We supply teaching kits to secondary schools and want to add a small tracked robot that pupils build, wire up and program themselves. It will be sold beside our metal construction sets, which use 4 mm screws in holes on an 8 mm grid.

1. Volume: 1,000 kits a year.
2. Pupils assemble it with hand tools and without soldering. They must be able to mend a torn track or change a motor in class.
3. It must take parts from our construction sets (see above).
4. Assembled, with its leads, it must fit a storage box 220 mm long, 180 mm wide and 190 mm high. With cells it may weigh 1 kg at most.
5. It carries 0.3 kg of pupils' own equipment.
6. With that load and fresh cells it reaches at least 0.4 m/s on a smooth floor. It turns on the spot on smooth floors and short carpet, for 15 s at a time.
7. At least 15 mm must stay free under the body, for cables and door strips.
8. It runs on AA cells (IEC LR6), changed without tools. It must also run from the schools' 9 V supplies, which have a 5.5 x 2.1 mm plug, centre positive.
9. It is programmed over USB with the Arduino software that schools already use. Further sensors plug in with three-pole leads of 2.54 mm pitch.
10. It senses an obstacle ahead without touching it.
11. It survives a hand pressing down with 50 N anywhere on its load surfaces, and a 10 N knock from the front on the obstacle sensor.
12. A jammed track, or cells put in backwards, must not damage it.
13. Use is indoors, in dry classrooms.

## Design

**What the brief asks of the drive**

Laden, the robot weighs up to about 1.2 kg, or 12 N, and each track carries half. The wheels are 57.7 mm across. A link spans ten of their 82 teeth and is 25 mm long, so one turn moves the robot 8.2 x 25 = 205 mm. 0.4 m/s then needs 0.4 / 0.205 = 1.95 turns a second, or 117 rpm. The pull acts at 205 / 2π = 32.6 mm.

Turning on the spot is the hard case, because the treads scrub sideways. I estimate 0.13 N m a motor on a smooth floor and 0.22 N m on carpet, both to be tested.

**Where two motors fit in 180 mm**

| Choice | Alternative | Why it loses |
|---|---|---|
| Motors at diagonally opposite corners | Both on one axis | Each needs 59 mm behind its plate with tail board and socket. Two need 118 mm and there are 88 mm, so the robot grows from 162 to 192 mm wide |
| 45:1 gearbox | 100:1 on the same 8,300 rpm motor | 83 rpm gives 0.28 m/s even without load |
| Six AA cells, 9 V | Four, 6 V | 123 rpm without load gives 0.42 m/s, and 0.02 N m of load takes it below 0.4 |
| Beams on the 8 mm grid | Folded sheet tub | It leaves pupils little to build, and little to reuse with their sets |
| Pinned rubber links | One-piece belt | One tear scraps the whole track |
| Track held taut by its own stretch | Sprung idler arm | It adds moving parts, and the idler must slide anyway to close the track |

The right side is the left one turned half a turn, so both sides use the same pieces.

**Torque against need**

The gearmotor is a bought 25 mm unit: 185 rpm without load, 0.12 N m rated and 0.45 N m at stall. At 117 rpm it still gives 0.45 x (1 - 117/185) = 0.165 N m. Speeding up with the payload needs an estimated 0.08 N m. Turning exceeds the rating, so it is short duty. A lower gear would cure that and miss the speed.

**Keeping the track on**

Each link is moulded 0.7 mm shorter than its 25 mm fitted pitch. At about 10 N/mm that gives 7 N in each run. The slack run would lose all its tension at 14 N of pull, and a stalled motor gives 0.45 / 0.0326 = 13.8 N. That is too close on an estimated stiffness, and silicone relaxes under stretch, so pull tests on aged links must set the shortening.

The idler slides 8 mm each way in a slot: inward to pin the track, outward to tighten it. One millimetre outward stretches the loop by 2 mm over 18 links, which adds 1.1 N. Guide lugs run 0.4 mm clear of each face of the wheel.

The two runs load the output shaft with 14 N, 22 mm from the mounting face. The front bush takes 14 x 32.5 / 10 = 46 N, or 1.9 MPa. This is why I ask for a gearbox whose shaft also has a tail bearing.

**Frame and decks**

Two cross beams, 8 x 24 x 96 mm, carry four identical side beams on their ends. The upper side beams hold the motor plates, the lower ones the idlers. Two identical 2 mm decks are each screwed to one cross beam and overhang it.

With 50 N at the rear edge, the weakest row of holes sees 50 x 51.9 / 27.5 = 94 MPa, with the load spread across the width. That is about half the yield of 5052-H32.

At a corner, one wheel can take about 50 N, which makes 52 N with the track's pull at right angles to it:
- Motor shaft: 52 x 19.5 / 6.14 = 165 MPa.
- Idler axle, at its thread: 52 x 10 / 3.04 = 171 MPa. Annealed 303 yields at about 240 MPa, but the nuts' preload comes on top: their tightening torque has still to be worked out, and the motor shaft's steel asked of its maker.

**Pieces at 1,000 kits a year**

| Piece | Material | Process and what it asks |
|---|---|---|
| Cross and side beams | 6063-T6 | Extruded, sawn, drilled, tapped or slotted, anodised; constant section |
| Decks | 5052-H32 | Turret-punched; one hole size |
| Motor plates, 4 mm | 6061-T6 | Laser-cut, drilled, tapped; flat |
| Sensor bracket | 6063-T6 | Sawn from angle, drilled |
| Wheels | 6061-T6 | Turned, milled, hobbed; stock module 0.7 |
| Hubs | 6061-T6 | Turned, drilled, tapped |
| Bushes | Phosphor bronze | Turned; seat and bore in one chucking |
| Idler axles | Stainless 303 | Turned, threaded |
| Track links | Silicone | Moulded; 36,000 a year justify a mould with side cores |
| Track pins | Stainless 304 | Cut and pointed from wire, grooves rolled |
| Four kinds of circuit board | FR4 | Etched, placed, soldered |

Bought parts are the gearmotors, screws, nuts, washers, clips, brass standoffs, push rivets, ties, connectors, chips, power switch, transducers, cell holder and cells.

**Wheel to shaft**

The same wheel serves all four places. Its 8 mm bore takes either the hub's pilot or two pressed bushes. The hub's nose stops on the ring of the motor shaft, which sets the wheel 3.8 mm clear of the screw heads on the beams. A set screw locks the hub on the shaft's flat, and two M4 screws drive the wheel.

**Electronics that forgive pupils**

The controller stands on 18 mm standoffs and carries an ATmega328P with a USB bridge, and a mini-B socket in its right edge. The model leaves out the boards' smaller parts, such as the fuses and the motors' bridges. The motor driver plugs in above it. Two poles of its signal row are blocked, so it can't go in turned round.

Each motor has a bridge that limits its current to 1.62 A at 9 V, and a resettable fuse (0.65 A hold, 1.3 A trip). A single reversed cell wouldn't trip any fuse: the other five would charge it, and it could leak or burst. So the holder has two ribs beside each plus contact, 0.5 mm proud of it. A cell's 1.2 mm nub reaches between them, but the flat end of a reversed cell stops on them, and the circuit stays open. Should a wholly reversed set still make contact, it trips the main fuse (2 A hold, 4 A trip) through a diode: even half used it gives (7.5 - 0.8) / 1.5 = 4.5 A.

An ultrasonic range finder stands on an angle bracket at the nose. One line carries both trigger and answer, so a three-pole lead is enough.

**Leads**

The supply lead runs under the controller to the jack. The motor leads drop past the deck's edges to plugs on the motor tails. Two ties hold the supply lead and the right motor's lead. The range finder's lead loops to about 165 mm and sets the overall height.

**Building and mending it**

We solder the boards and press the bushes before packing. Pupils then build in this order:
1. Beams, then motors on their plates.
2. Hubs, wheels and idlers.
3. Decks with standoffs, cell holder and bracket.
4. Controller, driver and range finder, then the leads.
5. Tracks: slide the idler inward, close the loop with pins, draw the idler out and tighten its inner nut.
6. Cells.

A torn link comes out with its two pins. A motor comes off with its plate once the track is open and the wheel and hub are off.

**Check against the brief**

| Need | Verdict |
|---|---|
| 1,000 a year | Met; the links need a mould, and the two beam sections a die each |
| Hand tools, no soldering, mending | Met: pupils only screw, plug, rivet, clip, tie and pin. A spare motor must come with its tail board soldered on, and the kit with thread locker |
| 4 mm screws, 8 mm grid | Met: 4.2 mm holes; a few deck holes, such as the cell holder's, lie off the grid |
| 220 x 180 x 190 mm | Met: 197 x 162 x about 165; about 207 long with both idlers fully out |
| 1 kg | About 0.9 kg estimated; to be weighed |
| 0.3 kg payload | Met for strength, as the 50 N case covers it. Room is short: most of the free deck lies in the 18 mm gap under the controller, and taller equipment has only a 16 mm strip ahead of it. The buyer has yet to say how large the equipment is; longer standoffs would deepen the gap |
| 0.4 m/s laden | Met by calculation on fresh cells: with 0.08 N m, 9 V gives 185 x (1 - 0.08 / 0.45) = 152 rpm, or 0.52 m/s, and 7.3 V at the motors would still do; to be tested |
| Turning for 15 s | Smooth floors: to be tested. Short carpet: not met. It takes 0.1 + 0.22 / 0.306 = 0.82 A a motor, above its fuse's 0.65 A hold current, so a long turn may trip it. A trial has to find a fuse that lasts the 15 s and still trips at the 1.6 A stall; the design doesn't have it yet. The main fuse holds 2 A, because both motors and the logic take 2 x 0.82 + 0.15 = 1.79 A, and one of 1.5 A might trip |
| 15 mm clearance | Met: 18.2 mm, under the motor plates |
| AA cells, 9 V supply | Cells: met, they lift out of an open tray. Supply: its plug fits the jack, but one that can't give 3.4 A will sag when the motors start; we need the supplies' rated current from the buyer |
| USB, further sensors | USB to be tested. Sensor ports met: 13 three-pin rows, of which the range finder takes one and the right motor's terminal plug overhangs two |
| Obstacle sensing | To be tested |
| 50 N on the decks | Met at the edges with the load spread; corners to be tested. At the rear edge the robot tips up first |
| 10 N on the sensor | To be tested: 10 x 56 / 4 / 2 = 70 N a rivet at the board's top edge, against about 150 N estimated |
| Jam, reversed cells | Jam: not met yet on half-used cells. These drive only 7.5 / (1.5 + 5.6) = 1.06 A through a jammed motor, below its fuse's 1.3 A trip current, so the fuse may not cut it off. The motor driver must get a timed cut-off between the 0.82 A of a carpet turn and this 1.06 A. Jams are to be tested on fresh and half-used cells. Reversed cells, one or all: met, as their flat ends stop 0.5 mm short of the plus contacts |
| Indoors, dry | Met; the motors are not sealed |

Some weak spots stay open. There are no road wheels and no sprung tensioner, so a track left slack can run off in a turn; if trials show that it does, the idler needs a spring. There is no emergency stop, only the power switch, and the logic stays live while USB feeds it; whether that suffices in class is a question to the buyer.

design.py (build123d, millimetres) builds the pieces and their assembly, and ends with product, the parts list, where each made piece names the folder of its shop programs. Its other words: bodies: what moves as one, the first standing still; joins: how the copies of a body hold; joints: a tree, each at 0 in the pose drawn; couples: gears, screws, belts and cables; rolls: how it runs on the floor; cables: drawn only; order: each copy with the way it comes from, and how far; show: about six seconds of the product at work; along: threaded on before the wire is fixed; in_place: wound, tied or threaded where it sits; carries: the load of its use; yearly: how many are made in a year; spec: the ratings, loads, sizes and flows of such a product; drives: what moves each axis; tools: tool points with their payload. Part 1 of 2:

FILE: design.py
"""Tracked programmable robot kit. The nose points to -y; the right side is the left one, turned half a turn about z."""

import math

from build123d import *


# The construction system
GRID = 8
HOLE = 4.2  # clearance for M4
M3, M4, M4_CORE = 3, 4, 3.3

# Track
LINKS = 18
# At 7 N the slack run keeps 4 N in a laden turn on the spot, and goes slack only at 14 N of pull, long after the treads slip.
LINK_PITCH, LINK_STRETCH = 25, 0.7  # as fitted; moulded that much shorter in 85 Shore A, 10 N/mm a link, so the track pulls 7 N
LINK_SPAN = LINK_PITCH - LINK_STRETCH
LINK_W = 30
LINK_INNER, LINK_WEB, LINK_TREAD, LINK_KNUCKLE = -2.1, 0.2, 3.2, 2.6  # faces, from the line of the pins outward
KNUCKLE_END, KNUCKLE_R, SHOULDER = 2.7, 2, 3.2  # from the pin
GROOVE_FLOOR, GROOVE_TOP, BEVEL_W, BEVEL_H = 8.2, 11, 1.2, 1.8
TONGUE_W, FORK_GAP = 13.4, 14
LINK_HOLE, LINK_HOLE_PITCH = 4.2, 16
LUG_X, LUG_Y, LUG_H = 6.6, 5.6, 6.5
LUG_FOOT, LUG_TIP, LUG_LEAN, LUG_ROUND = (4.4, 6.4), (2.2, 2), 0.8, 0.6
RIBS, RIB_H, RIB_FOOT, RIB_TIP, RIB_L = 7, 1.2, 1.35, 0.6, 8
PIN_D, PIN_L = 1.6, 30
PIN_TIP_D, PIN_POINT = 0.8, 0.7  # the point finds the far prong's bore from 0.25 off its centre
FORK_BORE, TONGUE_BORE, BORE_LEAD = 1.3, 1.9, 0.3  # the fork grips the pin, the tongue turns on it
PIN_GROOVE_D, PIN_GROOVE_W, PIN_GROOVE_Z = 1.3, 0.7, (-12.5, -9.5, 9.5, 12.5)  # each prong of the fork springs into two grooves

# Wheel: toothed like a timing pulley, with its pitch circle at the tips
TEETH, MODULE, TOOTH_SHIFT, PRESSURE_ANGLE = 82, 0.7, -0.8, 20  # for a stock hob
WHEEL_D, WHEEL_W = MODULE * (TEETH + 2 + 2 * TOOTH_SHIFT), 8
TOOTH_PITCH, TOOTH_ANGLE = math.pi * MODULE, 360 / TEETH
RIM_R, NAVE_R, SPOKES, SPOKE_W, WINDOW_R = 25.3, 12, 6, 3.2, 2.7
WHEEL_BORE, BOLT_R, EDGE_BREAK = 8, 8, 0.3  # bore H7
LINK_ANGLE = 10 * TOOTH_ANGLE  # a link spans ten teeth
PIN_R = LINK_PITCH / 2 / math.sin(math.radians(LINK_ANGLE / 2))
LINK_R = PIN_R * math.cos(math.radians(LINK_ANGLE / 2))  # from the axle to the middle of a link
RUN_DROP = 32  # from the axles to the pins of the lower run: the mean, as the links rise and fall round the wheels

# Chassis
AXLE_Z = RUN_DROP + LINK_TREAD
MOTOR_Y, IDLER_Y = -63, 60
BEAM, BEAM_L, BEAM_HOLES, BEAM_END = 8, 116, 11, 6  # the end: beyond the first hole, and beyond the slot
# The idler's axle slides that far each way in a slot: inward to pin the track slack, outward for 1.1 N more a millimetre
TAKE_UP = GRID
FIRST_HOLE_X, SLOT_X = BEAM_L / 2 - BEAM_END, BEAM_END + TAKE_UP - BEAM_L / 2
UPPER_Y, LOWER_Y = FIRST_HOLE_X - IDLER_Y, IDLER_Y + SLOT_X
CHANNEL_W, CHANNEL_DEPTH = 4.4, 5.5
CROSS_L, CROSS_H, CROSS_SLOT_W, CROSS_SLOT_DEPTH = 96, 24, 3.4, 5
CROSS_Y = (-4, 12)
END_THREAD, END_DRILL, TOP_THREAD, TOP_DRILL, DECK_SCREW_X = 9.5, 11, 7.2, 8.5, 24
BEAM_X = CROSS_L / 2
UPPER_Z = AXLE_Z + 2 * GRID
DECK_W, DECK_L, DECK_T, DECK_R = 87.4, 71.8, 2, 2.5  # 11 x 9 steps of the grid, less room for the motor plate and the next deck
DECK_Y = (-28, 44)
DECK_Z = UPPER_Z + BEAM / 2
DECK_TOP = DECK_Z + DECK_T
HOLDER_RIVET_X, HOLDER_RIVET_Y = 29, 1  # they set the cell holder clear of the rear standoffs' corners, however these are turned
# Holes by their y, mirrored in x
FULL_ROW = (0, 8, 16, 24, 32, 40)
DECK_ROWS = {-32: FULL_ROW, -24: (0, 20, 32, 40), -16: FULL_ROW, -8: FULL_ROW, 0: (0, 8, 16, 40), HOLDER_RIVET_Y: (HOLDER_RIVET_X,),
             8: FULL_ROW, 16: (0, 8, 16, 24, 40), 19.5: (32,), 24: (0, 24, 40), 32: FULL_ROW}
DECK_HOLES = [(x, y) for y, half in DECK_ROWS.items() for x in sorted({side * x for x in half for side in (-1, 1)})]

# Motor plate, about the motor's axis; x points to the rear
PLATE_T, PLATE_R, PLATE_CORNER = 4, 17, 1.8
PLATE_X = BEAM_X - PLATE_T
PLATE_SCREWS = [(-IDLER_Y - MOTOR_Y + k * 2 * GRID, 2 * GRID) for k in (0, 1)]
TAB_FRONT, TAB_REAR, TAB_TOP, ARM_ROOT, ARM_REAR, ARM_TOP, ARM_LOW = -10.5, 13.5, 24, 16, 24, 20, 9
PLATE_HOLES = [(-6, 19.8), (15.5, 7.5)]
SPARE_R, SPARE_ANGLES, PLATE_M3_R = 13, (140, 230, 320), 14
PLATE_BORE, MOTOR_SCREW_X, M3_HOLE, COUNTERSINK = 7.2, 8.5, 3.4, 6.8  # face of a 25 mm gearmotor

# Gearmotor, z = 0 at its mounting face
GEARBOX_D, GEARBOX_L, GEARBOX_FRONT, CAN_D, CAN_L = 25, 21, 3.5, 24.4, 30.8
GEARBOX_WALL, GEARBOX_BACK, CAN_WALL, CAN_CAP, ROTOR_D = 0.7, 2, 0.8, 1.5, 16.4
BOSS_D, BOSS_L, SHAFT_D, SHAFT_L, SHAFT_FLAT, FLAT_L = 7, 2.5, 3.97, 25, 1.5, 15  # the long-shaft type, with a 4 x 25 D shaft
RING_D, RING_Z = 5.6, (BOSS_L + 0.1, BOSS_L + 0.6)  # the shaft's retaining ring
# The output shaft's tail runs in a middle plate: the track's 14 N puts 2 MPa on the front bush and 5 MPa on the tail
MIDDLE_PLATE, JOURNAL_D = (-11.5, -9.5), 3
ROTOR_SHAFT, TAIL_SHAFT, TAIL_BOSS, TAG_R = 2, 7, 6.4, 9
TAG_FOOT = 0.5  # the tags' insulating feet keep the tail board off the steel end cap
TAIL_Z = -GEARBOX_L - CAN_L
DENT_W, DENT_DEPTH, DENT_ARC, DENT_ANGLES = 3, 0.35, 40, (112, 292)  # pressed into the can beside its end cap
SPOT_D, SPOT_H, SPOT_ANGLE = 3.6, 0.9, 188  # solder on the rim of the can
STAGES = [(0.3, 12, 30), (0.3, 10, 30), (0.35, 10, 25), (0.4, 10, 24)]  # module, pinion, wheel: 45 to 1
STAGE_Z = [(-18.5, -17), (-16.7, -14.7), (-14.4, -11.9), (-9.3, -4)]
STAGE_SPAN = [m * (pinion + wheel) / 2 for m, pinion, wheel in STAGES]
GEAR_PIN, GEAR_SLEEVE, GEAR_PIN_R, FIRST_GEAR_ANGLE = 1.5, 2.3, (STAGE_SPAN[0], 6.5, STAGE_SPAN[3]), 33

# Hub and idler
WHEEL_X = 62  # inner face of the wheels: 3.8 from the screw heads on the beams, which the tracks' lugs pass too
TRACK_X = WHEEL_X + WHEEL_W / 2
HUB_D, HUB_L, HUB_NECK_D, HUB_NECK_L = 22.5, 6, 11, 7
NOSE_D, NOSE_Z = 6.2, PLATE_X + RING_Z[1] - WHEEL_X  # pushed home, the hub's nose stops on the shaft's ring and sets the wheel's place
PILOT_D, PILOT_L = 7.97, 3  # slides into the wheel
BORE, SET_SCREW_Z, SET_SCREW_L = 4, -HUB_L / 2, 10  # H7 on the 4 mm shafts
BUSH_D, BUSH_L, FLANGE_D, FLANGE_T = 8.03, 3.5, 10, 1.8  # pressed into the wheel
AXLE_D, AXLE_L, AXLE_THREAD, AXLE_X = 3.95, 31, 16.9, 43
CLIP_D, CLIP_T, CLIP_GROOVE_D, CLIP_GROOVE_W, END_PLAY = 7, 0.6, 3.2, 0.65, 0.2  # DIN 6799 3.2; the play is on each side, set by the outer nut
CLIP_Z = WHEEL_X + WHEEL_W + FLANGE_T + END_PLAY - AXLE_X
NUT_H, WASHER_T = 3.2, 0.8

# Sensor bracket
ANGLE_W, ANGLE_LEG, ANGLE_T, ANGLE_R = 24, 28, 2, 1.5
BRACKET_Y = DECK_Y[0] - 7 * GRID
RIVET_HEAD, RIVET_RIM, RIVET_DOME = 8.2, 0.7, 1.6
RIVET_L, RIVET_BARB, RIVET_SLIT, RIVET_BORE, RIVET_PIN = 6, 4.9, 0.8, 2.15, 2.2

# Controller
PCB_T, PITCH, PIN_HOLE = 1.6, 2.54, 1
BOARD_W, BOARD_L, BOARD_R, BOARD_Y = 88, 72, 4, -12
STANDOFF_L, STANDOFF_AF = 18, 7
BOARD_Z = DECK_TOP + STANDOFF_L
BOARD_TOP = BOARD_Z + PCB_T
RING_HOLES = [(k * GRID, y) for y in (-32, 32) for k in range(-5, 6)] + [(x, k * GRID) for x in (-40, 40) for k in range(-1, 4)]
STANDOFFS = [(x, y + BOARD_Y) for y in (16, 32) for x in (-40, 40)]
HEADER_H, HEADER_PIN, HEADER_POST, SOCKET_H = 2.5, 0.64, 6, 8.5
IO_X, IO_Y, IO_ROWS = -28, 9.2, 13  # middle of the signal, 5 V and ground rows
SENSOR_PORT_Y = IO_Y + (IO_ROWS - 1) / 2 * PITCH
USB_Y, USB_L, USB_W, USB_H = -22, 9.2, 7.7, 3.9  # USB mini-B, in the right edge; its plug clears the right motor's lead
USB_CHIP_AT, PROCESSOR_AT = (-27, USB_Y), (0, 14)
JACK_Y, JACK_L, JACK_W, JACK_H, JACK_AXIS = -20, 14.4, 9, 11, 6.5  # jack for a 5.5 x 2.1 plug
BARREL_D, BARREL_BORE, BARREL_L, ELBOW_X, ELBOW_L = 5.5, 2.1, 9.5, 7, 18
SWITCH_AT, SWITCH_W, SWITCH_LEADS = (31, 4.5), 8, (4.5, 2.5)  # two rows of three legs

# Motor driver, plugged in above the controller
DRIVER_W, DRIVER_L, DRIVER_R, DRIVER_Y = 41, 24, 3.5, BOARD_Y - 12
DRIVER_Z = BOARD_TOP + SOCKET_H + HEADER_H
DRIVER_TOP = DRIVER_Z + PCB_T
DRIVER_RINGS = [(-16, -8), (16, -8)]
DRIVER_PORTS = {"signal": (6, -9.6), "power": (4, 9.6)}  # poles and y on the driver
KEYED_POLES = (2, 5)  # of the signal row: without pins, and plugged in the socket, so that the driver can't go in turned round
TERMINAL_PITCH, TERMINAL_X, TERMINAL_Y = 3.81, 12.5, 3.5  # the pins of the terminal headers
TERMINAL_W, TERMINAL_H, TERMINAL_FRONT, TERMINAL_BACK = 9, 7.3, 8, 1.2
PLUG_W, PLUG_H, PLUG_L = 8.4, 10, 7.5

# Range finder, about the middle between its transducers
SENSOR_W, SENSOR_H, SENSOR_R, SENSOR_TAB = 56, 24, 4, 12
SENSOR_Z = DECK_TOP + 3 * GRID + 20
SENSOR_RINGS = [(x, y) for x in (-24, 24) for y in (-8, 8)]
SENSOR_MOUNTS = [(k * GRID, -20) for k in (-1, 0, 1)]
EYE_X, EYE_D, EYE_L, EYE_LEADS, SENSOR_PORT_Z = 15.5, 16, 12, 10, 9
DUPONT_L = 14

# Board on the motor's tail; x points to the rear
TAIL_T, TAIL_TAB_L, TAIL_TAB_W, TAIL_BORE, TAG_HOLE = 1.2, 17, 14, 7, 2.2
JST_X, JST_L, JST_W, JST_H = 10, 6, 7.9, 5.5  # JST PH, 2 poles

# Holder for six AA cells (IEC LR6)
CELLS, CELL_PITCH, CELL_D, CELL_L = 6, 14.5, 14.3, 50.3
HOLDER_W, HOLDER_L, HOLDER_H, HOLDER_WALL, HOLDER_FLOOR, HOLDER_Y = 89.6, 56.6, 15, 1.2, 1.6, 53
CELL_Z = HOLDER_FLOOR + CELL_D / 2
CELL_X = [(k - (CELLS - 1) / 2) * CELL_PITCH for k in range(CELLS)]
STRIP_T, STRIP_H, BUTTON_H, EYELET_X = 0.3, 6, 0.5, 31
CELL_ROOM = HOLDER_L - 2 * HOLDER_WALL
SPRING_L, SPRING_PRESS = CELL_ROOM - CELL_L - 2 * STRIP_T - BUTTON_H, 0.3
SADDLE_R, HOLDER_R = 7.3, 6  # the saddles take the largest LR6; the lower edges follow the outer cells
# Two ribs beside each plus contact, that far proud of its button: a cell's nub reaches between them, the flat end of a reversed cell stops on them
STOP_PROUD, STOP_GAP, STOP_W = 0.5, 6.6, 2.4

# Cable ties: one holds the supply lead on the front deck, one the right motor's lead under a cross beam
TIE_W, TIE_T, TIE_HEAD, TIE_ROOM = 2.5, 1, (4.4, 4.6, 3.4), 1.7
TIE_SEAT = math.sqrt(HOLE ** 2 - TIE_W ** 2) / 2  # from a hole's centre to the strap
DECK_TIE, BEAM_TIE = (3.5 * GRID, DECK_Y[0] + GRID), (-2 * GRID, CROSS_Y[0])

ON_FLOOR = (Align.CENTER, Align.CENTER, Align.MIN)
HANGING = (Align.CENTER, Align.CENTER, Align.MAX)


def row(count, pitch=PITCH):
    """Places at even steps, about zero."""
    return [(k - (count - 1) / 2) * pitch for k in range(count)]


def polar(radius, degrees):
    return radius * math.cos(math.radians(degrees)), radius * math.sin(math.radians(degrees))


# ---------------------------------------------------------------- frame

def make_deck():
    with BuildPart() as deck:
        with BuildSketch():
            RectangleRounded(DECK_W, DECK_L, DECK_R)
            with Locations(*DECK_HOLES):
                Circle(HOLE / 2, mode=Mode.SUBTRACT)
        extrude(amount=DECK_T)
    return deck.part


# Sections across the beams: (y, z)
SIDE_SECTION = [(0, -BEAM / 2), (BEAM, -BEAM / 2), (BEAM, BEAM / 2), (0, BEAM / 2), (0, CHANNEL_W / 2),
                (CHANNEL_DEPTH, CHANNEL_W / 2), (CHANNEL_DEPTH, -CHANNEL_W / 2), (0, -CHANNEL_W / 2)]
CROSS_SECTION = [(-BEAM / 2, -CROSS_H / 2), (BEAM / 2, -CROSS_H / 2), (BEAM / 2, CROSS_H / 2), (-BEAM / 2, CROSS_H / 2),
                 (-BEAM / 2, CROSS_SLOT_W / 2), (CROSS_SLOT_DEPTH - BEAM / 2, CROSS_SLOT_W / 2),
                 (CROSS_SLOT_DEPTH - BEAM / 2, -CROSS_SLOT_W / 2), (-BEAM / 2, -CROSS_SLOT_W / 2)]
CROSS_HOLES = [(x, z) for z in (-GRID, GRID) for x in row(5, 2 * GRID)]
SIDE_HOLES = [(FIRST_HOLE_X - k * GRID, 0) for k in range(BEAM_HOLES)]


def idler_slot():
    with BuildSketch() as slot:
        with Locations((SLOT_X, 0)):
            SlotCenterToCenter(2 * TAKE_UP, HOLE)
    return slot.sketch


def make_side_beam():
    slot = idler_slot()
    with BuildPart() as beam:
        with BuildSketch(Plane.YZ):
            Polygon(*SIDE_SECTION, align=None)
        extrude(amount=BEAM_L / 2, both=True)
        with BuildSketch(Plane.XZ):
            with Locations(*SIDE_HOLES):
                Circle(HOLE / 2)
            add(slot)
        extrude(amount=-BEAM, mode=Mode.SUBTRACT)
    return beam.part


def make_cross_beam():
    with BuildPart() as beam:
        with BuildSketch(Plane.YZ):
            Polygon(*CROSS_SECTION, align=None)
        extrude(amount=CROSS_L / 2, both=True)
        with BuildSketch(Plane.XZ):
            with Locations(*CROSS_HOLES):
                Circle(HOLE / 2)
        extrude(amount=BEAM, both=True, mode=Mode.SUBTRACT)
        # M4 in both ends for the side beams, and in the top edge for a deck
        with Locations(*[Plane((side * CROSS_L / 2, 0, z), z_dir=(side, 0, 0)) for side in (-1, 1) for z in (-GRID, GRID)]):
            Hole(M4 / 2, END_THREAD)
            Hole(M4_CORE / 2, END_DRILL)
        with Locations(*[(side * DECK_SCREW_X, 0, CROSS_H / 2) for side in (-1, 1)]):
            Hole(M4 / 2, TOP_THREAD)
            Hole(M4_CORE / 2, TOP_DRILL)
    return beam.part


PLATE_SPARES = [polar(SPARE_R, angle) for angle in SPARE_ANGLES]
PLATE_M3 = [(-PLATE_M3_R, 0), (PLATE_M3_R, 0)]
MOTOR_SCREWS = [(-MOTOR_SCREW_X, 0), (MOTOR_SCREW_X, 0)]


def plate_outline():
    with BuildSketch() as outline:
        Circle(PLATE_R)
        Polygon((TAB_FRONT, 0), (ARM_ROOT, 0), (ARM_REAR, ARM_LOW), (ARM_REAR, ARM_TOP), (TAB_REAR, ARM_TOP),
                (TAB_REAR, TAB_TOP), (TAB_FRONT, TAB_TOP), align=None)
        fillet(outline.vertices().filter_by(lambda v: v.Y > 0.5), PLATE_CORNER)
    return outline.sketch


def make_motor_plate():
    with BuildPart() as plate:
        extrude(plate_outline(), amount=PLATE_T)
        with Locations((0, 0, PLATE_T)):
            Hole(PLATE_BORE / 2)  # centres the motor's 7 mm boss
            with Locations(*MOTOR_SCREWS):
                CounterSinkHole(M3_HOLE / 2, COUNTERSINK / 2, counter_sink_angle=90)  # ISO 10642 M3
            with Locations(*PLATE_SCREWS):
                Hole(M4 / 2)
            # spare holes for other motors of the system
            with Locations(*PLATE_HOLES):
                Hole(HOLE / 2)
            with Locations(*PLATE_SPARES):
                Hole(M3_HOLE / 2)
            with Locations(*PLATE_M3):
                Hole(M3 / 2)
    return plate.part


BRACKET_HOLES = [(x, k * GRID) for k in (1, 2, 3) for x in row(3, GRID)]


def make_sensor_bracket():
    """Along x; the corner lies on the axis, the foot points to +y."""
    with BuildPart() as bracket:
        with BuildSketch(Plane.YZ):
            Rectangle(ANGLE_LEG, ANGLE_T, align=Align.MIN)
            Rectangle(ANGLE_T, ANGLE_LEG, align=Align.MIN)
        extrude(amount=ANGLE_W / 2, both=True)
        fillet(bracket.edges().filter_by(Axis.Z).group_by(Axis.Y)[-1] + bracket.edges().filter_by(Axis.Y).group_by(Axis.Z)[-1], ANGLE_R)
        for leg in (Plane.XY, Plane.XZ):
            with BuildSketch(leg):
                with Locations(*BRACKET_HOLES):
                    Circle(HOLE / 2)
            extrude(amount=ANGLE_T, both=True, mode=Mode.SUBTRACT)
    return bracket.part


# ---------------------------------------------------------------- wheels

ROOT_R = MODULE * (TEETH / 2 - 1.25 + TOOTH_SHIFT)
WHEEL_HOLES = [polar(BOLT_R, angle) for angle in (0, 90, 180, 270)]


def gap_width(radius):
    """Width of an involute tooth gap at that radius."""
    pitch_r, pressure = MODULE * TEETH / 2, math.radians(PRESSURE_ANGLE)
    here = math.acos(pitch_r * math.cos(pressure) / radius)
    at_pitch = MODULE * (math.pi / 2 - 2 * TOOTH_SHIFT * math.tan(pressure))
    return radius * (at_pitch / pitch_r + 2 * (math.tan(here) - here - math.tan(pressure) + pressure))


def wheel_window():
    """The opening between two spokes, about +y."""
    with BuildSketch() as window:
        Circle(RIM_R)
        Circle(NAVE_R, mode=Mode.SUBTRACT)
        apex = SPOKE_W / 2 / math.sin(math.pi / SPOKES)
        reach = WHEEL_D * math.tan(math.pi / SPOKES)
        Polygon((0, apex), (reach, apex + WHEEL_D), (-reach, apex + WHEEL_D), align=None, mode=Mode.INTERSECT)
        fillet(window.vertices(), WINDOW_R)
    return window.sketch


def make_wheel():
    window, over = wheel_window(), WHEEL_D / 2 + 0.2
    with BuildPart() as wheel:
        Cylinder(WHEEL_D / 2, WHEEL_W, align=ON_FLOOR)
        Hole(WHEEL_BORE / 2)
        chamfer(wheel.edges().filter_by(GeomType.CIRCLE).filter_by(lambda e: e.radius < NAVE_R), EDGE_BREAK)
        with BuildSketch():
            with PolarLocations(0, TEETH):
                Polygon((ROOT_R, -gap_width(ROOT_R) / 2), (over, -gap_width(over) / 2), (over, gap_width(over) / 2),
                        (ROOT_R, gap_width(ROOT_R) / 2), align=None)
            with PolarLocations(0, SPOKES):
                add(window)
            with Locations(*WHEEL_HOLES):
                Circle(HOLE / 2)
        extrude(amount=WHEEL_W, mode=Mode.SUBTRACT)
    return wheel.part


def turned(profile):
    """A solid of revolution about z, from its half section (radius, z)."""
    with BuildPart() as piece:
        with BuildSketch(Plane.XZ):
            Polygon(*profile, align=None)
        revolve(axis=Axis.Z)
    return piece.part


# Outer profiles of the turned pieces, from the end that points away from the chuck: (radius, z)
HUB_PROFILE = [(PILOT_D / 2 - EDGE_BREAK, PILOT_L), (PILOT_D / 2, PILOT_L - EDGE_BREAK), (PILOT_D / 2, 0), (HUB_D / 2 - EDGE_BREAK, 0),
               (HUB_D / 2, -EDGE_BREAK), (HUB_D / 2, EDGE_BREAK - HUB_L), (HUB_D / 2 - EDGE_BREAK, -HUB_L), (HUB_NECK_D / 2, -HUB_L),
               (HUB_NECK_D / 2, EDGE_BREAK - HUB_L - HUB_NECK_L), (HUB_NECK_D / 2 - EDGE_BREAK, -HUB_L - HUB_NECK_L),
               (NOSE_D / 2, -HUB_L - HUB_NECK_L), (NOSE_D / 2, NOSE_Z + EDGE_BREAK), (NOSE_D / 2 - EDGE_BREAK, NOSE_Z)]
BUSH_PROFILE = [(BUSH_D / 2 - EDGE_BREAK, BUSH_L), (BUSH_D / 2, BUSH_L - EDGE_BREAK), (BUSH_D / 2, 0), (FLANGE_D / 2, 0), (FLANGE_D / 2, -FLANGE_T)]
AXLE_PROFILE = [(AXLE_D / 2 - EDGE_BREAK, AXLE_L), (AXLE_D / 2, AXLE_L - EDGE_BREAK), (AXLE_D / 2, AXLE_THREAD), (M4 / 2, AXLE_THREAD),
                (M4 / 2, 0.5), (M4 / 2 - 0.5, 0)]
HUB_SCREWS = [(-BOLT_R, 0), (BOLT_R, 0)]


def bored(profile, bore):
    """Closes an outer profile with a bore that has a lead-in at each end."""
    top, bottom = profile[0][1], profile[-1][1]
    return [*profile, (bore / 2 + EDGE_BREAK, bottom), (bore / 2, bottom + EDGE_BREAK), (bore / 2, top - EDGE_BREAK), (bore / 2 + EDGE_BREAK, top)]


def make_hub():
    """z = 0 is the face that carries the wheel."""
    with BuildPart() as hub:
        add(turned(bored(HUB_PROFILE, BORE)))
        with Locations(*HUB_SCREWS):
            Hole(M4 / 2, HUB_L)
        with BuildSketch(Plane.XZ):
            with Locations((0, SET_SCREW_Z)):
                Circle(M3 / 2)
        extrude(amount=-HUB_D, mode=Mode.SUBTRACT)
    return hub.part


def make_bush():
    return turned(bored(BUSH_PROFILE, BORE))


def make_idler_axle():
    """z = 0 is the threaded end."""
    with BuildPart() as axle:
        add(turned([(0, AXLE_L), *AXLE_PROFILE, (0, 0)]))
        with BuildSketch(Plane.XY.offset(CLIP_Z)):
            Circle(M4)
            Circle(CLIP_GROOVE_D / 2, mode=Mode.SUBTRACT)
        extrude(amount=CLIP_GROOVE_W, mode=Mode.SUBTRACT)
    return axle.part


# ---------------------------------------------------------------- track

def link_blank():
    """The link without its pin holes: fork at -y, tongue at +y, tread up."""
    pin, end, shoulder = LINK_SPAN / 2, LINK_SPAN / 2 + KNUCKLE_END, LINK_SPAN / 2 - SHOULDER
    with BuildPart() as link:
        with BuildSketch(Plane.YZ) as side:
            Polygon((-end, LINK_INNER), (end, LINK_INNER), (end, LINK_KNUCKLE), (shoulder, LINK_KNUCKLE), (shoulder, LINK_TREAD),
                    (GROOVE_TOP / 2, LINK_TREAD), (GROOVE_FLOOR / 2, LINK_WEB), (-GROOVE_FLOOR / 2, LINK_WEB),
                    (-GROOVE_TOP / 2, LINK_TREAD), (-shoulder, LINK_TREAD), (-end, LINK_KNUCKLE), align=None)
            fillet(side.vertices().filter_by(lambda v: abs(v.X) > pin), KNUCKLE_R)
        extrude(amount=LINK_W / 2, both=True)
        # the tread bars are bevelled at both edges of the track
        with BuildSketch(Plane.XZ):
            for way in (-1, 1):
                Polygon((way * LINK_W / 2, LINK_TREAD - BEVEL_H), (way * LINK_W / 2, LINK_TREAD),
                        (way * (LINK_W / 2 - BEVEL_W), LINK_TREAD), align=None)
        extrude(amount=LINK_PITCH, both=True, mode=Mode.SUBTRACT)
        with BuildSketch():
            with Locations((0, -shoulder)):
                Rectangle(FORK_GAP, LINK_PITCH, align=(Align.CENTER, Align.MAX))
            with Locations(*[(way * (TONGUE_W + LINK_W) / 2, shoulder) for way in (-1, 1)]):
                Rectangle(LINK_W, LINK_PITCH, align=(Align.CENTER, Align.MIN))
        extrude(amount=LINK_PITCH, both=True, mode=Mode.SUBTRACT)
        # guide lugs, on both sides of the wheel
        for x in (-LUG_X, LUG_X):
            for y in (-LUG_Y, LUG_Y):
                for z, size, inward in ((LINK_INNER, LUG_FOOT, 0), (LINK_INNER - LUG_H, LUG_TIP, LUG_LEAN)):
                    with BuildSketch(Plane.XY.offset(z)):
                        with Locations((x - math.copysign(inward, x), y)):
                            Rectangle(*size)
                loft()
        fillet(link.edges().group_by(Axis.Z)[0], LUG_ROUND)
        # Ribs mesh with the wheel's teeth. Their bed has the rim's curve, so that the pull can't bend the link and it keeps its ten teeth
        with BuildSketch(Plane.YZ):
            with Locations((0, LINK_INNER)):
                Rectangle(2 * shoulder, RIB_H, align=(Align.CENTER, Align.MAX))
            with Locations((0, -LINK_R)):
                Circle(LINK_R + LINK_INNER, mode=Mode.SUBTRACT)
            with Locations(*[(y, LINK_INNER) for y in row(RIBS, TOOTH_PITCH)]):
                Polygon((-RIB_FOOT / 2, 0), (-RIB_TIP / 2, -RIB_H), (RIB_TIP / 2, -RIB_H), (RIB_FOOT / 2, 0), align=None)
        extrude(amount=RIB_L / 2, both=True)
        with Locations(*[(x, 0, LINK_WEB) for x in row(2, LINK_HOLE_PITCH)]):
            Hole(LINK_HOLE / 2)
    return link.part


# Under pull the next pin lies against the far wall of the tongue's bore
LINK_BORES = [(-LINK_SPAN / 2, FORK_BORE, LINK_W), (LINK_SPAN / 2 - (TONGUE_BORE - PIN_D) / 2, TONGUE_BORE, TONGUE_W)]  # y, bore, width


def make_track_link():
    blank = link_blank()
    with BuildPart() as link:
        add(blank)
        for y, bore, width in LINK_BORES:
            with Locations(*[Plane((way * width / 2, y, 0), z_dir=(way, 0, 0)) for way in (-1, 1)]):
                CounterSinkHole(bore / 2, bore / 2 + BORE_LEAD, width / 2 + 1, counter_sink_angle=90)
    return link.part


PIN_PROFILE = [(0, -PIN_L / 2), (PIN_TIP_D / 2, -PIN_L / 2), (PIN_D / 2, PIN_POINT - PIN_L / 2), (PIN_D / 2, PIN_L / 2 - PIN_POINT),
               (PIN_TIP_D / 2, PIN_L / 2), (0, PIN_L / 2)]


def make_track_pin():
    with BuildPart() as pin:
        add(turned(PIN_PROFILE))
        with BuildSketch(*[Plane.XY.offset(z) for z in PIN_GROOVE_Z]):
            Circle(PIN_D)
            Circle(PIN_GROOVE_D / 2, mode=Mode.SUBTRACT)
        extrude(amount=PIN_GROOVE_W / 2, both=True, mode=Mode.SUBTRACT)
    return pin.part


# ---------------------------------------------------------------- screws and other standard parts

def hex_socket(across, z, depth):
    with BuildSketch(Plane.XY.offset(z)) as socket:
        RegularPolygon(across / 2, 6, major_radius=False)
    return extrude(socket.sketch, amount=-depth, mode=Mode.PRIVATE)


def make_cap_screw(length):
    """ISO 4762 M4."""
    with BuildPart() as screw:
        add(turned([(0, 4), (3.15, 4), (3.5, 3.6), (3.5, 0), (2, 0), (2, 0.45 - length), (1.55, -length), (0, -length)]))
        add(hex_socket(3, 4, 2.2), mode=Mode.SUBTRACT)
    return screw.part


def make_button_screw(length):
    """ISO 7380 M4."""
    with BuildPart() as screw:
        with BuildSketch(Plane.XZ):
            with BuildLine():
                Polyline((1.55, 2.2), (0, 2.2), (0, -length), (1.55, -length), (2, 0.45 - length), (2, 0), (3.8, 0), (3.8, 0.33))
                RadiusArc((3.8, 0.33), (1.55, 2.2), -4.6)
            make_face()
        revolve(axis=Axis.Z)
        add(hex_socket(2.5, 2.2, 1.3), mode=Mode.SUBTRACT)
    return screw.part


def make_motor_screw():
    """ISO 10642 M3 x 6: it enters the gearbox by 2 mm, the most that such gearboxes take."""
    with BuildPart() as screw:
        add(turned([(0, 0), (3.36, 0), (1.5, -1.86), (1.5, -5.7), (1.2, -6), (0, -6)]))
        add(hex_socket(2, 0, 1.3), mode=Mode.SUBTRACT)
    return screw.part


def make_set_screw(length):
    """ISO 4026 M3."""
    with BuildPart() as screw:
        add(turned([(0, 0), (1.5, 0), (1.5, 0.35 - length), (1.15, -length), (0, -length)]))
        add(hex_socket(1.5, 0, 1.5), mode=Mode.SUBTRACT)
    return screw.part


def make_nut():
    """ISO 4032 M4."""
    with BuildPart() as nut:
        with BuildSketch():
            RegularPolygon(3.5, 6, major_radius=False)
        extrude(amount=NUT_H)
        add(turned([(2, 0), (3.4, 0), (4.1, 0.43), (4.1, NUT_H - 0.43), (3.4, NUT_H), (2, NUT_H)]), mode=Mode.INTERSECT)
    return nut.part


def make_clip():
    """DIN 6799 3.2; it opens toward +x."""
    with BuildPart() as clip:
        with BuildSketch():
            Circle(CLIP_D / 2)
            Circle(CLIP_GROOVE_D / 2, mode=Mode.SUBTRACT)
            Rectangle(CLIP_D, 0.8 * CLIP_GROOVE_D, align=(Align.MIN, Align.CENTER), mode=Mode.SUBTRACT)
        extrude(amount=CLIP_T)
    return clip.part


def make_washer():
    return turned([(2.15, 0), (4.5, 0), (4.5, WASHER_T), (2.15, WASHER_T)])


def make_standoff():
    with BuildPart() as standoff:
        with BuildSketch():
            RegularPolygon(STANDOFF_AF / 2, 6, major_radius=False)
            Circle(M4 / 2, mode=Mode.SUBTRACT)
        extrude(amount=STANDOFF_L)
    return standoff.part


def dome(d, height):
    """A cap of a sphere, standing on z = 0."""
    with BuildPart() as cap:
        with BuildSketch(Plane.XZ):
            with BuildLine():
                Polyline((0, height), (0, 0), (d / 2, 0))
                TangentArc((0, height), (d / 2, 0), tangent=(1, 0))
            make_face()
        revolve(axis=Axis.Z)
    return cap.part


def make_push_rivet(grip):
    """The sleeve of a nylon push rivet R4060, as set: its split tail is spread behind the work."""
    with BuildPart() as rivet:
        add(turned([(RIVET_BORE / 2, RIVET_RIM), (RIVET_BORE / 2, -RIVET_L), (1.5, -RIVET_L), (RIVET_BARB / 2, -grip - 0.4), (RIVET_BARB / 2, -grip), (M4 / 2, -grip),
                    (M4 / 2, 0), (RIVET_HEAD / 2 - 0.2, 0), (RIVET_HEAD / 2 - 0.2, RIVET_RIM)]))
        with Locations((0, 0, -0.5)):
            Box(RIVET_SLIT, RIVET_HEAD, RIVET_L, align=HANGING, mode=Mode.SUBTRACT)
    return rivet.part


def make_rivet_pin():
    """Pressed through the sleeve, it spreads the tail and keeps it spread."""
    head = dome(RIVET_HEAD, RIVET_DOME - RIVET_RIM)
    with BuildPart() as pin:
        with Locations((0, 0, RIVET_RIM)):
            add(head)
            Cylinder(RIVET_PIN / 2, RIVET_RIM + RIVET_L, align=HANGING)
    return pin.part


# ---------------------------------------------------------------- gearmotor, a bought unit

def gear_pins():
    """Where the three compound gears turn, each at its centre distance from the one before."""
    angle, places = FIRST_GEAR_ANGLE, [polar(GEAR_PIN_R[0], FIRST_GEAR_ANGLE)]
    for a, b, span in zip(GEAR_PIN_R, GEAR_PIN_R[1:], STAGE_SPAN[1:]):
        angle += math.degrees(math.acos((a * a + b * b - span * span) / (2 * a * b)))
        places.append(polar(b, angle))
    return places


def pitch_radius(stage, which):
    """which: 1 the pinion, 2 the wheel."""
    return STAGES[stage][0] * STAGES[stage][which] / 2 - 0.03


def make_gearbox_case():
    r, back = GEARBOX_D / 2, GEARBOX_BACK - GEARBOX_L
    with BuildPart() as case:
        add(turned([(SHAFT_D / 2 + 0.02, BOSS_L), (BOSS_D / 2, BOSS_L), (BOSS_D / 2, 0), (r - 0.3, 0), (r, -0.3), (r, 0.15 - GEARBOX_FRONT),
                    (r - 0.2, -GEARBOX_FRONT), (r, -0.15 - GEARBOX_FRONT), (r, 0.4 - GEARBOX_L), (r - 0.4, -GEARBOX_L), (3.2, -GEARBOX_L), (3.2, back),
                    (r - GEARBOX_WALL, back), (r - GEARBOX_WALL, -GEARBOX_FRONT), (SHAFT_D / 2 + 0.02, -GEARBOX_FRONT)]))
        with BuildSketch(Plane.XY.offset(MIDDLE_PLATE[0])):
            Circle(r - GEARBOX_WALL / 2)
            Circle(JOURNAL_D / 2 + 0.02, mode=Mode.SUBTRACT)
            for at, passing in zip(gear_pins(), (GEAR_SLEEVE / 2, GEAR_SLEEVE / 2, pitch_radius(3, 1))):
                with Locations(at):
                    Circle(passing + 0.5, mode=Mode.SUBTRACT)
        extrude(amount=MIDDLE_PLATE[1] - MIDDLE_PLATE[0])
        with BuildSketch(Plane.XY.offset(back)):
            with Locations(*gear_pins()):
                Circle(GEAR_PIN / 2)
            with Locations(polar(9, 225), polar(9, 315)):  # posts between the plates
                Circle(1.8)
        extrude(amount=-back - GEARBOX_FRONT)
        with Locations(*MOTOR_SCREWS):
            Hole(M3 / 2, GEARBOX_FRONT)
    return case.part


def make_compound_gear(stage):
    """The wheel of one stage and the pinion of the next, on a sleeve between the plates."""
    low, high, sleeve = GEARBOX_BACK - GEARBOX_L + 0.1, -GEARBOX_FRONT - 0.1, GEAR_SLEEVE / 2
    (z0, z1), top = STAGE_Z[stage], STAGE_Z[stage + 1][1]
    wheel, pinion, bore = pitch_radius(stage, 2), pitch_radius(stage + 1, 1), GEAR_PIN / 2 + 0.02
    return turned([(bore, low), (sleeve, low), (sleeve, z0), (wheel, z0), (wheel, z1), (pinion, z1), (pinion, top), (sleeve, top), (sleeve, high), (bore, high)])


def make_output_shaft():
    (z0, z1), r, gear = STAGE_Z[3], SHAFT_D / 2, pitch_radius(3, 2)
    with BuildPart() as shaft:
        add(turned([(0, MIDDLE_PLATE[0]), (JOURNAL_D / 2, MIDDLE_PLATE[0]), (JOURNAL_D / 2, z0), (gear, z0), (gear, z1), (3, z1), (3, -GEARBOX_FRONT - 0.1),
                    (r, -GEARBOX_FRONT - 0.1), (r, RING_Z[0]), (RING_D / 2, RING_Z[0]), (RING_D / 2, RING_Z[1]), (r, RING_Z[1]),
                    (r, SHAFT_L - 0.3), (r - 0.3, SHAFT_L), (0, SHAFT_L)]))
        with Locations((0, SHAFT_FLAT, SHAFT_L)):
            Box(SHAFT_D, SHAFT_D, FLAT_L, align=(Align.CENTER, Align.MIN, Align.MAX), mode=Mode.SUBTRACT)
    return shaft.part


MAGNET_Z, MAGNET_L, COMMUTATOR_D = -GEARBOX_L - 4, 18, 4.6


def make_motor_can():
    # Steel can and end cap, both rotor bushes, the brushes and their insulated tags are one solid
    r, top, bush = CAN_D / 2, -GEARBOX_L, ROTOR_SHAFT / 2 + 0.02
    solder = dome(SPOT_D, SPOT_H + 0.3)
    with BuildPart() as can:
        add(turned([(bush, top + 1.7), (3.2, top + 1.7), (3.2, top), (r - 0.8, top), (r, top - 0.8), (r, TAIL_Z), (TAIL_BOSS / 2, TAIL_Z), (TAIL_BOSS / 2, TAIL_Z - 1.6),
                    (bush, TAIL_Z - 1.6), (bush, TAIL_Z + CAN_CAP), (r - CAN_WALL, TAIL_Z + CAN_CAP), (r - CAN_WALL, top - 1), (bush, top - 1)]))
        with Locations(*[(0, way * TAG_R, TAIL_Z) for way in (-1, 1)]):
            Box(4, 2.6, TAG_FOOT, align=HANGING)
            Box(1.8, 0.5, 3.2, align=HANGING)
        with Locations(*[(0, way * (COMMUTATOR_D / 2 + 3.55), TAIL_Z + CAN_CAP) for way in (-1, 1)]):
            Box(2, 7, 3, align=ON_FLOOR)
        # stakes that hold the magnets
        with Locations(*[Plane((*polar(r, angle), top - 2.6), x_dir=(*polar(1, angle + 90), 0), z_dir=(*polar(1, angle), 0)) for angle in (140, 320)]):
            Box(3, 1, 1, mode=Mode.SUBTRACT)
        for angle in DENT_ANGLES:
            with BuildSketch(Plane.XZ.rotated((0, 0, angle))):
                Polygon((r + 1, TAIL_Z + 0.6), (r - DENT_DEPTH, TAIL_Z + 0.6), (r - DENT_DEPTH, TAIL_Z + DENT_W), (r + 1, TAIL_Z + DENT_W + 1.5), align=None)
            revolve(axis=Axis.Z, revolution_arc=DENT_ARC, mode=Mode.SUBTRACT)
        with Locations(Plane((*polar(r - 0.3, SPOT_ANGLE), TAIL_Z + SPOT_D / 2 + 0.1), z_dir=(*polar(1, SPOT_ANGLE), 0))):
            add(solder)
    return can.part


def make_motor_magnet():
    with BuildPart() as magnet:
        with BuildSketch(Plane.XZ):
            with Locations((ROTOR_D / 2 + 0.3, MAGNET_Z)):
                Rectangle(CAN_D / 2 - CAN_WALL - ROTOR_D / 2 - 0.3, MAGNET_L, align=(Align.MIN, Align.MAX))
        revolve(axis=Axis.Z, revolution_arc=130)
    return magnet.part


POLE_W, SHOE_R, COIL = 2.6, 7, (3, 6, 7)  # coil: from and to radius, width


def make_motor_rotor():
    # Three poles, commutator, shaft and pinion are one solid
    r, low, (z0, z1), pinion = ROTOR_SHAFT / 2, MAGNET_Z - MAGNET_L, STAGE_Z[0], pitch_radius(0, 1)
    with BuildPart() as rotor:
        with BuildSketch(Plane.XY.offset(MAGNET_Z)):
            Circle(ROTOR_D / 2)
            Circle(SHOE_R, mode=Mode.SUBTRACT)
            with PolarLocations(SHOE_R, 3, start_angle=60):
                Rectangle(SHOE_R, 1.8, mode=Mode.SUBTRACT)
            with PolarLocations(0, 3):
                Rectangle(SHOE_R, POLE_W, align=(Align.MIN, Align.CENTER))
            Circle(POLE_W)
        extrude(amount=-MAGNET_L)
        add(turned([(0, z1), (pinion, z1), (pinion, z0), (r, z0), (r, -GEARBOX_L - 1.1), (2, -GEARBOX_L - 1.1), (2, low - 2), (COMMUTATOR_D / 2, low - 2),
                    (COMMUTATOR_D / 2, TAIL_Z + CAN_CAP + 0.1), (r, TAIL_Z + CAN_CAP + 0.1), (r, TAIL_Z - TAIL_SHAFT), (0, TAIL_Z - TAIL_SHAFT)]))
    return rotor.part


def make_motor_coil():
    inner, outer, width = COIL
    with BuildPart() as coil:
        with BuildSketch(Plane.YZ.offset(inner)):
            with Locations((0, MAGNET_Z - MAGNET_L / 2)):
                RectangleRounded(width, MAGNET_L + width - POLE_W, (width - POLE_W) / 2)
                Rectangle(POLE_W, MAGNET_L, mode=Mode.SUBTRACT)
        extrude(amount=outer - inner)
    return coil.part


# ---------------------------------------------------------------- circuit boards

# Pin rows and sockets on the controller: (x, y, columns along x, rows along y)
PIN_ROWS = {"signal": (IO_X - PITCH, IO_Y, 1, IO_ROWS), "5 V": (IO_X, IO_Y, 1, IO_ROWS), "ground": (IO_X + PITCH, IO_Y, 1, IO_ROWS)}
DRIVER_SOCKETS = {name: (0, DRIVER_Y - BOARD_Y + y, poles, 1) for name, (poles, y) in DRIVER_PORTS.items()}
JACK_LUGS = [(-13.7, 0, 90), (-7.7, 0, 90), (-10.7, 4.7, 0)]  # DC-005: centre pin, sleeve and break contact; x from the mouth, y, turn
JACK_SLOT, JACK_LUG = (3, 1), (2.5, 0.4)
JACK_PINS = [Location((BOARD_W / 2 + x, JACK_Y + y), turn) for x, y, turn in JACK_LUGS]
SWITCH_PINS = [(SWITCH_AT[0] + x, SWITCH_AT[1] + y) for x in row(2, SWITCH_LEADS[0]) for y in row(3, SWITCH_LEADS[1])]
TERMINAL_PINS, TERMINAL_HOLE = [[(way * TERMINAL_X, TERMINAL_Y + y) for y in row(2, TERMINAL_PITCH)] for way in (1, -1)], 1.2
EYE_PINS = [[(way * EYE_X + x, 0) for x in row(2, EYE_LEADS)] for way in (1, -1)]
SENSOR_PINS = [(x, SENSOR_PORT_Z) for x in row(3)]


def pin_places(x, y, columns, rows):
    return [(x + dx, y + dy) for dy in row(rows) for dx in row(columns)]


def make_controller():
    with BuildPart() as board:
        with BuildSketch():
            RectangleRounded(BOARD_W, BOARD_L, BOARD_R)
            with Locations(*RING_HOLES):
                Circle(HOLE / 2, mode=Mode.SUBTRACT)
            with Locations(*[at for port in (*PIN_ROWS.values(), *DRIVER_SOCKETS.values()) for at in pin_places(*port)]):
                Circle(PIN_HOLE / 2, mode=Mode.SUBTRACT)
            with Locations(*JACK_PINS):
                SlotOverall(*JACK_SLOT, mode=Mode.SUBTRACT)
            with Locations(*SWITCH_PINS):
                Circle(PIN_HOLE / 2, mode=Mode.SUBTRACT)
        extrude(amount=PCB_T)
    return board.part


def make_motor_driver():
    with BuildPart() as board:
        with BuildSketch():
            RectangleRounded(DRIVER_W, DRIVER_L, DRIVER_R)
            with Locations(*DRIVER_RINGS):
                Circle(HOLE / 2, mode=Mode.SUBTRACT)
            with Locations(*[at for poles, y in DRIVER_PORTS.values() for at in pin_places(0, y, poles, 1)]):
                Circle(PIN_HOLE / 2, mode=Mode.SUBTRACT)
            with Locations(*TERMINAL_PINS[0], *TERMINAL_PINS[1]):
                Circle(TERMINAL_HOLE / 2, mode=Mode.SUBTRACT)
        extrude(amount=PCB_T)
    return board.part


def make_range_finder():
    """The transducers stand on the underside, which faces forward."""
    with BuildPart() as board:
        with BuildSketch() as outline:
            RectangleRounded(SENSOR_W, SENSOR_H, SENSOR_R)
            with Locations((0, -SENSOR_H / 2)):
                Rectangle(ANGLE_W, SENSOR_TAB, align=(Align.CENTER, Align.MAX))
            fillet(outline.vertices().filter_by(lambda v: abs(v.X) < ANGLE_W / 2 + 1), SENSOR_R / 2)
            with Locations(*SENSOR_RINGS, *SENSOR_MOUNTS):
                Circle(HOLE / 2, mode=Mode.SUBTRACT)
            with Locations(*SENSOR_PINS, *EYE_PINS[0], *EYE_PINS[1]):
                Circle(PIN_HOLE / 2, mode=Mode.SUBTRACT)
        extrude(amount=PCB_T)
    return board.part


def make_tail_board():
    with BuildPart() as board:
        with BuildSketch() as outline:
            Circle(CAN_D / 2)
            Rectangle(TAIL_TAB_L, TAIL_TAB_W, align=(Align.MIN, Align.CENTER))
            fillet(outline.vertices().filter_by(lambda v: abs(v.Y) > 1), 1)
            Circle(TAIL_BORE / 2, mode=Mode.SUBTRACT)
            with Locations((0, TAG_R), (0, -TAG_R)):
                Circle(TAG_HOLE / 2, mode=Mode.SUBTRACT)
        extrude(amount=TAIL_T)
    return board.part


# ---------------------------------------------------------------- connectors and other bought electric parts; z = 0 on their board

LEAD_L, GRIP = PCB_T + 1, 0.04  # a contact is that much tighter than its pin


def make_pin_strip(poles):
    """The plastic strip of a 2.54 mm pin header, along x."""
    with BuildPart() as strip:
        with BuildSketch():
            with GridLocations(PITCH, 0, poles, 1):
                RectangleRounded(PITCH, PITCH - 0.04, 0.4)
                Rectangle(HEADER_PIN, HEADER_PIN, mode=Mode.SUBTRACT)
        extrude(amount=HEADER_H)
    return strip.part


def live_poles(poles, keyed):
    return [(x, 0) for pole, x in enumerate(row(poles), 1) if pole not in keyed]


def make_header_pins(poles, keyed=()):
    with BuildPart() as pins:
        with BuildSketch(Plane.XY.offset(-LEAD_L)):
            with Locations(*live_poles(poles, keyed)):
                Rectangle(HEADER_PIN, HEADER_PIN)
        extrude(amount=LEAD_L + HEADER_H + HEADER_POST)
    return pins.part


def make_socket(poles, keyed=()):
    with BuildPart() as socket:
        Box(poles * PITCH, PITCH, SOCKET_H, align=ON_FLOOR)
        with GridLocations(PITCH, 0, poles, 1):
            Cylinder(PIN_HOLE / 2 - 0.05, LEAD_L, align=HANGING)
        with Locations(*live_poles(poles, keyed)):
            with Locations((0, 0, SOCKET_H)):
                Box(HEADER_PIN - GRIP, HEADER_PIN, HEADER_POST + 0.5, align=HANGING, mode=Mode.SUBTRACT)
    return socket.part


def make_sensor_plug():
    """Three-pole crimp housing."""
    with BuildPart() as plug:
        Box(3 * PITCH, PITCH, DUPONT_L, align=ON_FLOOR)
        with GridLocations(PITCH, 0, 3, 1):
            Box(HEADER_PIN - GRIP, HEADER_PIN - GRIP, HEADER_POST + 0.5, align=ON_FLOOR, mode=Mode.SUBTRACT)
            with Locations((0, 0, DUPONT_L)):
                Box(1.8, 1.8, 3, align=HANGING, mode=Mode.SUBTRACT)
            with Locations((0, PITCH / 2, DUPONT_L / 2)):
                Box(1.5, 0.8, 4, mode=Mode.SUBTRACT)
    return plug.part


NOSE, BLADE, WIRE_Z = (7, 7.6, 5.7), 0.8, 3.4  # of the terminal plug
WELL_X, WELL_D, WELL_DEPTH, TERMINAL_SCREW_L = 4, 3.2, 4.2, 2
ALONG_X = (Align.MIN, Align.CENTER, Align.CENTER)


def make_terminal_header():
    """Angled header of a pluggable terminal, 3.81 mm pitch; its mouth faces +x."""
    with BuildPart() as header:
        with Locations((-TERMINAL_BACK, 0, TERMINAL_H / 2)):
            Box(TERMINAL_BACK + TERMINAL_FRONT, TERMINAL_W, TERMINAL_H, align=ALONG_X)
        with Locations((TERMINAL_FRONT - NOSE[0], 0, TERMINAL_H / 2)):
            Box(*NOSE, align=ALONG_X, mode=Mode.SUBTRACT)
        with Locations(*[(0, y, 0.8) for y in row(2, TERMINAL_W)]):  # a groove low in each flank
            Box(NOSE[0], 0.5, 0.8, align=ALONG_X, mode=Mode.SUBTRACT)
        with GridLocations(0, TERMINAL_PITCH, 1, 2):
            with Locations((-TERMINAL_BACK, 0, 0)):  # the legs come down in slots of the back wall
                Box(BLADE, 1.6, TERMINAL_H / 2 + BLADE, align=(Align.MIN, Align.CENTER, Align.MIN), mode=Mode.SUBTRACT)
            Box(BLADE, BLADE, LEAD_L, align=HANGING)
            with Locations((0, 0, TERMINAL_H / 2)):
                Box(NOSE[0], BLADE, BLADE, align=ALONG_X)
    return header.part

def make_terminal_plug():
    """x = 0 at the header's mouth."""
    with BuildPart() as plug:
        Box(PLUG_L, PLUG_W, PLUG_H, align=(Align.MIN, Align.CENTER, Align.MIN))
        fillet(plug.edges().filter_by(Axis.Z), 0.4)
        with Locations((-NOSE[0], 0, TERMINAL_H / 2)):
            Box(*NOSE, align=ALONG_X)
        with BuildSketch(Plane.XZ):  # latch
            Polygon((0, TERMINAL_H), (0, TERMINAL_H + 2.2), (-3, TERMINAL_H + 1.6), (-4.2, TERMINAL_H + 0.5), (-4.2, TERMINAL_H), align=None)
        extrude(amount=1, both=True)
        with GridLocations(0, TERMINAL_PITCH, 1, 2):
            with Locations((-NOSE[0], 0, TERMINAL_H / 2)):
                Box(NOSE[0], BLADE - GRIP, BLADE, align=ALONG_X, mode=Mode.SUBTRACT)
            with Locations((PLUG_L - 3, 0, WIRE_Z)):
                Box(3, 2.8, 4.2, align=ALONG_X, mode=Mode.SUBTRACT)
            with Locations((WELL_X, 0, PLUG_H)):
                Hole(WELL_D / 2 - 0.2, WELL_DEPTH)
            with Locations((WELL_X, 0, PLUG_H - WELL_DEPTH)):  # the screw is captive
                Cylinder(WELL_D / 2, TERMINAL_SCREW_L, align=ON_FLOOR, mode=Mode.SUBTRACT)
    return plug.part


def make_terminal_screw():
    with BuildPart() as screw:
        Cylinder(WELL_D / 2, TERMINAL_SCREW_L, align=ON_FLOOR)
        with Locations((0, 0, TERMINAL_SCREW_L)):
            Box(WELL_D, 0.5, 0.7, align=HANGING, mode=Mode.SUBTRACT)
    return screw.part


def make_jack():
    """x = 0 at its mouth."""
    with BuildPart() as jack:
        Box(3.5, JACK_W, JACK_H, align=(Align.MAX, Align.CENTER, Align.MIN))
        with BuildSketch(Plane.YZ):
            Rectangle(JACK_W, JACK_AXIS, align=(Align.CENTER, Align.MIN))
            with Locations((0, JACK_AXIS)):
                Circle(JACK_H - JACK_AXIS - 0.4)
        extrude(amount=-JACK_L)
        with BuildSketch(Plane.YZ):
            with Locations((0, JACK_AXIS)):
                Circle((BARREL_D - GRIP) / 2)
                Circle(BARREL_BORE / 2, mode=Mode.SUBTRACT)
        extrude(amount=1 - BARREL_L, mode=Mode.SUBTRACT)
        with Locations(*[Location((x, y, JACK_AXIS / 2), turn) for x, y, turn in JACK_LUGS]):
            Box(*JACK_LUG, JACK_AXIS / 2 + LEAD_L, align=HANGING)
    return jack.part


def make_supply_plug():
    """Angled barrel plug; x = 0 at the jack's mouth, and the lead leaves toward -y."""
    with BuildPart() as plug:
        with BuildSketch():
            Polygon((1 - BARREL_L, BARREL_BORE / 2), (0.5, BARREL_BORE / 2), (0.5, 0), (ELBOW_X + 4.5, 0), (ELBOW_X + 4.5, 3.5), (ELBOW_X + 3.5, 4.5), (1, 4.5),
                    (1, BARREL_D / 2), (1 - BARREL_L, BARREL_D / 2), align=None)
        revolve(axis=Axis.X)
        with BuildSketch():
            ribs = [(ELBOW_X + 3.4 - 0.2 * k - notch, -8 - 2 * k - step) for k in range(5) for notch, step in ((0.7, 0), (0.7, 0.8), (0, 0.8), (0, 2))]
            Polygon((ELBOW_X, 0), (ELBOW_X + 4, 0), (ELBOW_X + 4, -8), *ribs, (ELBOW_X, -ELBOW_L), align=None)
        revolve(axis=Axis((ELBOW_X, 0, 0), (0, 1, 0)))
    return plug.part


def make_usb_socket():
    """Mini-B; x = 0 at its mouth."""
    with BuildPart() as socket:
        Box(USB_L, USB_W, USB_H, align=(Align.MAX, Align.CENTER, Align.MIN))
        with Locations((0, 0, USB_H / 2)):
            Box(USB_L - 2, USB_W - 0.8, USB_H - 0.8, align=(Align.MAX, Align.CENTER, Align.CENTER), mode=Mode.SUBTRACT)
        with Locations((-USB_L, 0, USB_H / 2)):  # tongue
            Box(USB_L - 1.5, 3.4, 0.7, align=ALONG_X)
    return socket.part


def make_chip(length, width, height, pitch, four_sided=False):
    """Eight legs a side, on two sides or four."""
    with BuildPart() as chip:
        with Locations((0, 0, 0.1)):
            Box(length, width, height, align=ON_FLOOR)
        with GridLocations(pitch, 0, 8, 1):
            Box(0.4, width + 2, 0.3, align=ON_FLOOR)
        if four_sided:
            with GridLocations(0, pitch, 1, 8):
                Box(length + 2, 0.4, 0.3, align=ON_FLOOR)
    return chip.part


def make_switch_body():
    with BuildPart() as body:
        Box(SWITCH_W, SWITCH_W, SWITCH_W, align=ON_FLOOR)
        with Locations((0, 0, SWITCH_W)):
            Box(3.4, 3.4, 3, align=HANGING, mode=Mode.SUBTRACT)
        with GridLocations(*SWITCH_LEADS, 2, 3):
            Box(0.4, 0.7, LEAD_L, align=HANGING)
    return body.part


def make_switch_button():
    with BuildPart() as button:
        Box(3.4, 3.4, 5, align=ON_FLOOR)
        Box(2, 3, 7.5, align=ON_FLOOR)
    return button.part


EYE_WALL, EYE_FLOOR = 1.1, 2


def make_transducer():
    """40 kHz transducer: a cup with a mesh across its mouth."""
    r, inner = EYE_D / 2, EYE_D / 2 - EYE_WALL
    with BuildPart() as cup:
        add(turned([(0, 0), (r, 0), (r, EYE_L - 0.4), (r - 0.4, EYE_L), (inner + 0.2, EYE_L), (inner, EYE_L - 0.3), (inner, EYE_FLOOR), (0, EYE_FLOOR)]))
        with BuildSketch(Plane.XY.offset(EYE_L - 1.2)):
            Circle(inner)
            with Locations(*[(x, y) for x in row(13, 1) for y in row(13, 1) if math.hypot(x, y) < inner - 0.6]):
                Rectangle(0.7, 0.7, mode=Mode.SUBTRACT)
        extrude(amount=0.2)
        with GridLocations(EYE_LEADS, 0, 2, 1):
            Cylinder(PIN_HOLE / 2 - 0.05, LEAD_L, align=HANGING)
    return cup.part


def make_resonator():
    """The transducer's piezo disc and cone."""
    return turned([(0, 0), (2, 0), (2, 3), (4.5, 3), (4.5, 3.6), (0.8, 3.6), (0.8, 5), (3.8, 7.4), (3.5, 7.6), (0, 5.4)])


JST_ROOM = (4.5, 5.8, 4.3)


def make_motor_socket():
    """Side-entry socket, soldered by its two legs; its mouth faces +x."""
    with BuildPart() as socket:
        Box(JST_L, JST_W, JST_H, align=(Align.MIN, Align.CENTER, Align.MIN))
        with Locations((JST_L - JST_ROOM[0], 0, JST_H / 2)):
            Box(*JST_ROOM, align=ALONG_X, mode=Mode.SUBTRACT)
        with Locations(*[(JST_L / 2, y, JST_H) for y in row(2, 3.6)]):
            Box(4, 0.7, 0.6, mode=Mode.SUBTRACT)
        with BuildSketch(Plane.XZ):
            Polygon((0, 3), (-1.4, 3), (-1.4, 0.5), (-3, 0.5), (-3, 0), (-0.9, 0), (-0.9, 2.5), (0, 2.5), align=None)
        extrude(amount=1.25, both=True)
        Box(6, 1.5, 7, align=(Align.MAX, Align.CENTER, Align.CENTER), mode=Mode.SUBTRACT)
    return socket.part


JST_PROUD = 2


def make_motor_plug():
    """x = 0 at the socket's mouth."""
    with BuildPart() as plug:
        with Locations((-JST_ROOM[0], 0)):
            Box(JST_ROOM[0] + JST_PROUD, JST_ROOM[1] + GRIP, JST_ROOM[2], align=ALONG_X)
        with Locations(*[(JST_PROUD - 2, y) for y in row(2, 2)]):
            Box(2, 1.6, 2.4, align=ALONG_X, mode=Mode.SUBTRACT)
    return plug.part


HOLDER_RIVETS = [(x, DECK_Y[1] + HOLDER_RIVET_Y - HOLDER_Y) for x in (-HOLDER_RIVET_X, HOLDER_RIVET_X)]
EYELET_D = 2.4
# Section of the ribs beside the plus contacts: (from the end wall, z). The contact's strip slides down behind them
STOP_FOOT, STOP_TOP, STOP_FACE = CELL_Z - STRIP_H / 2 - 0.3, CELL_Z + STRIP_H / 2, STRIP_T + BUTTON_H + STOP_PROUD
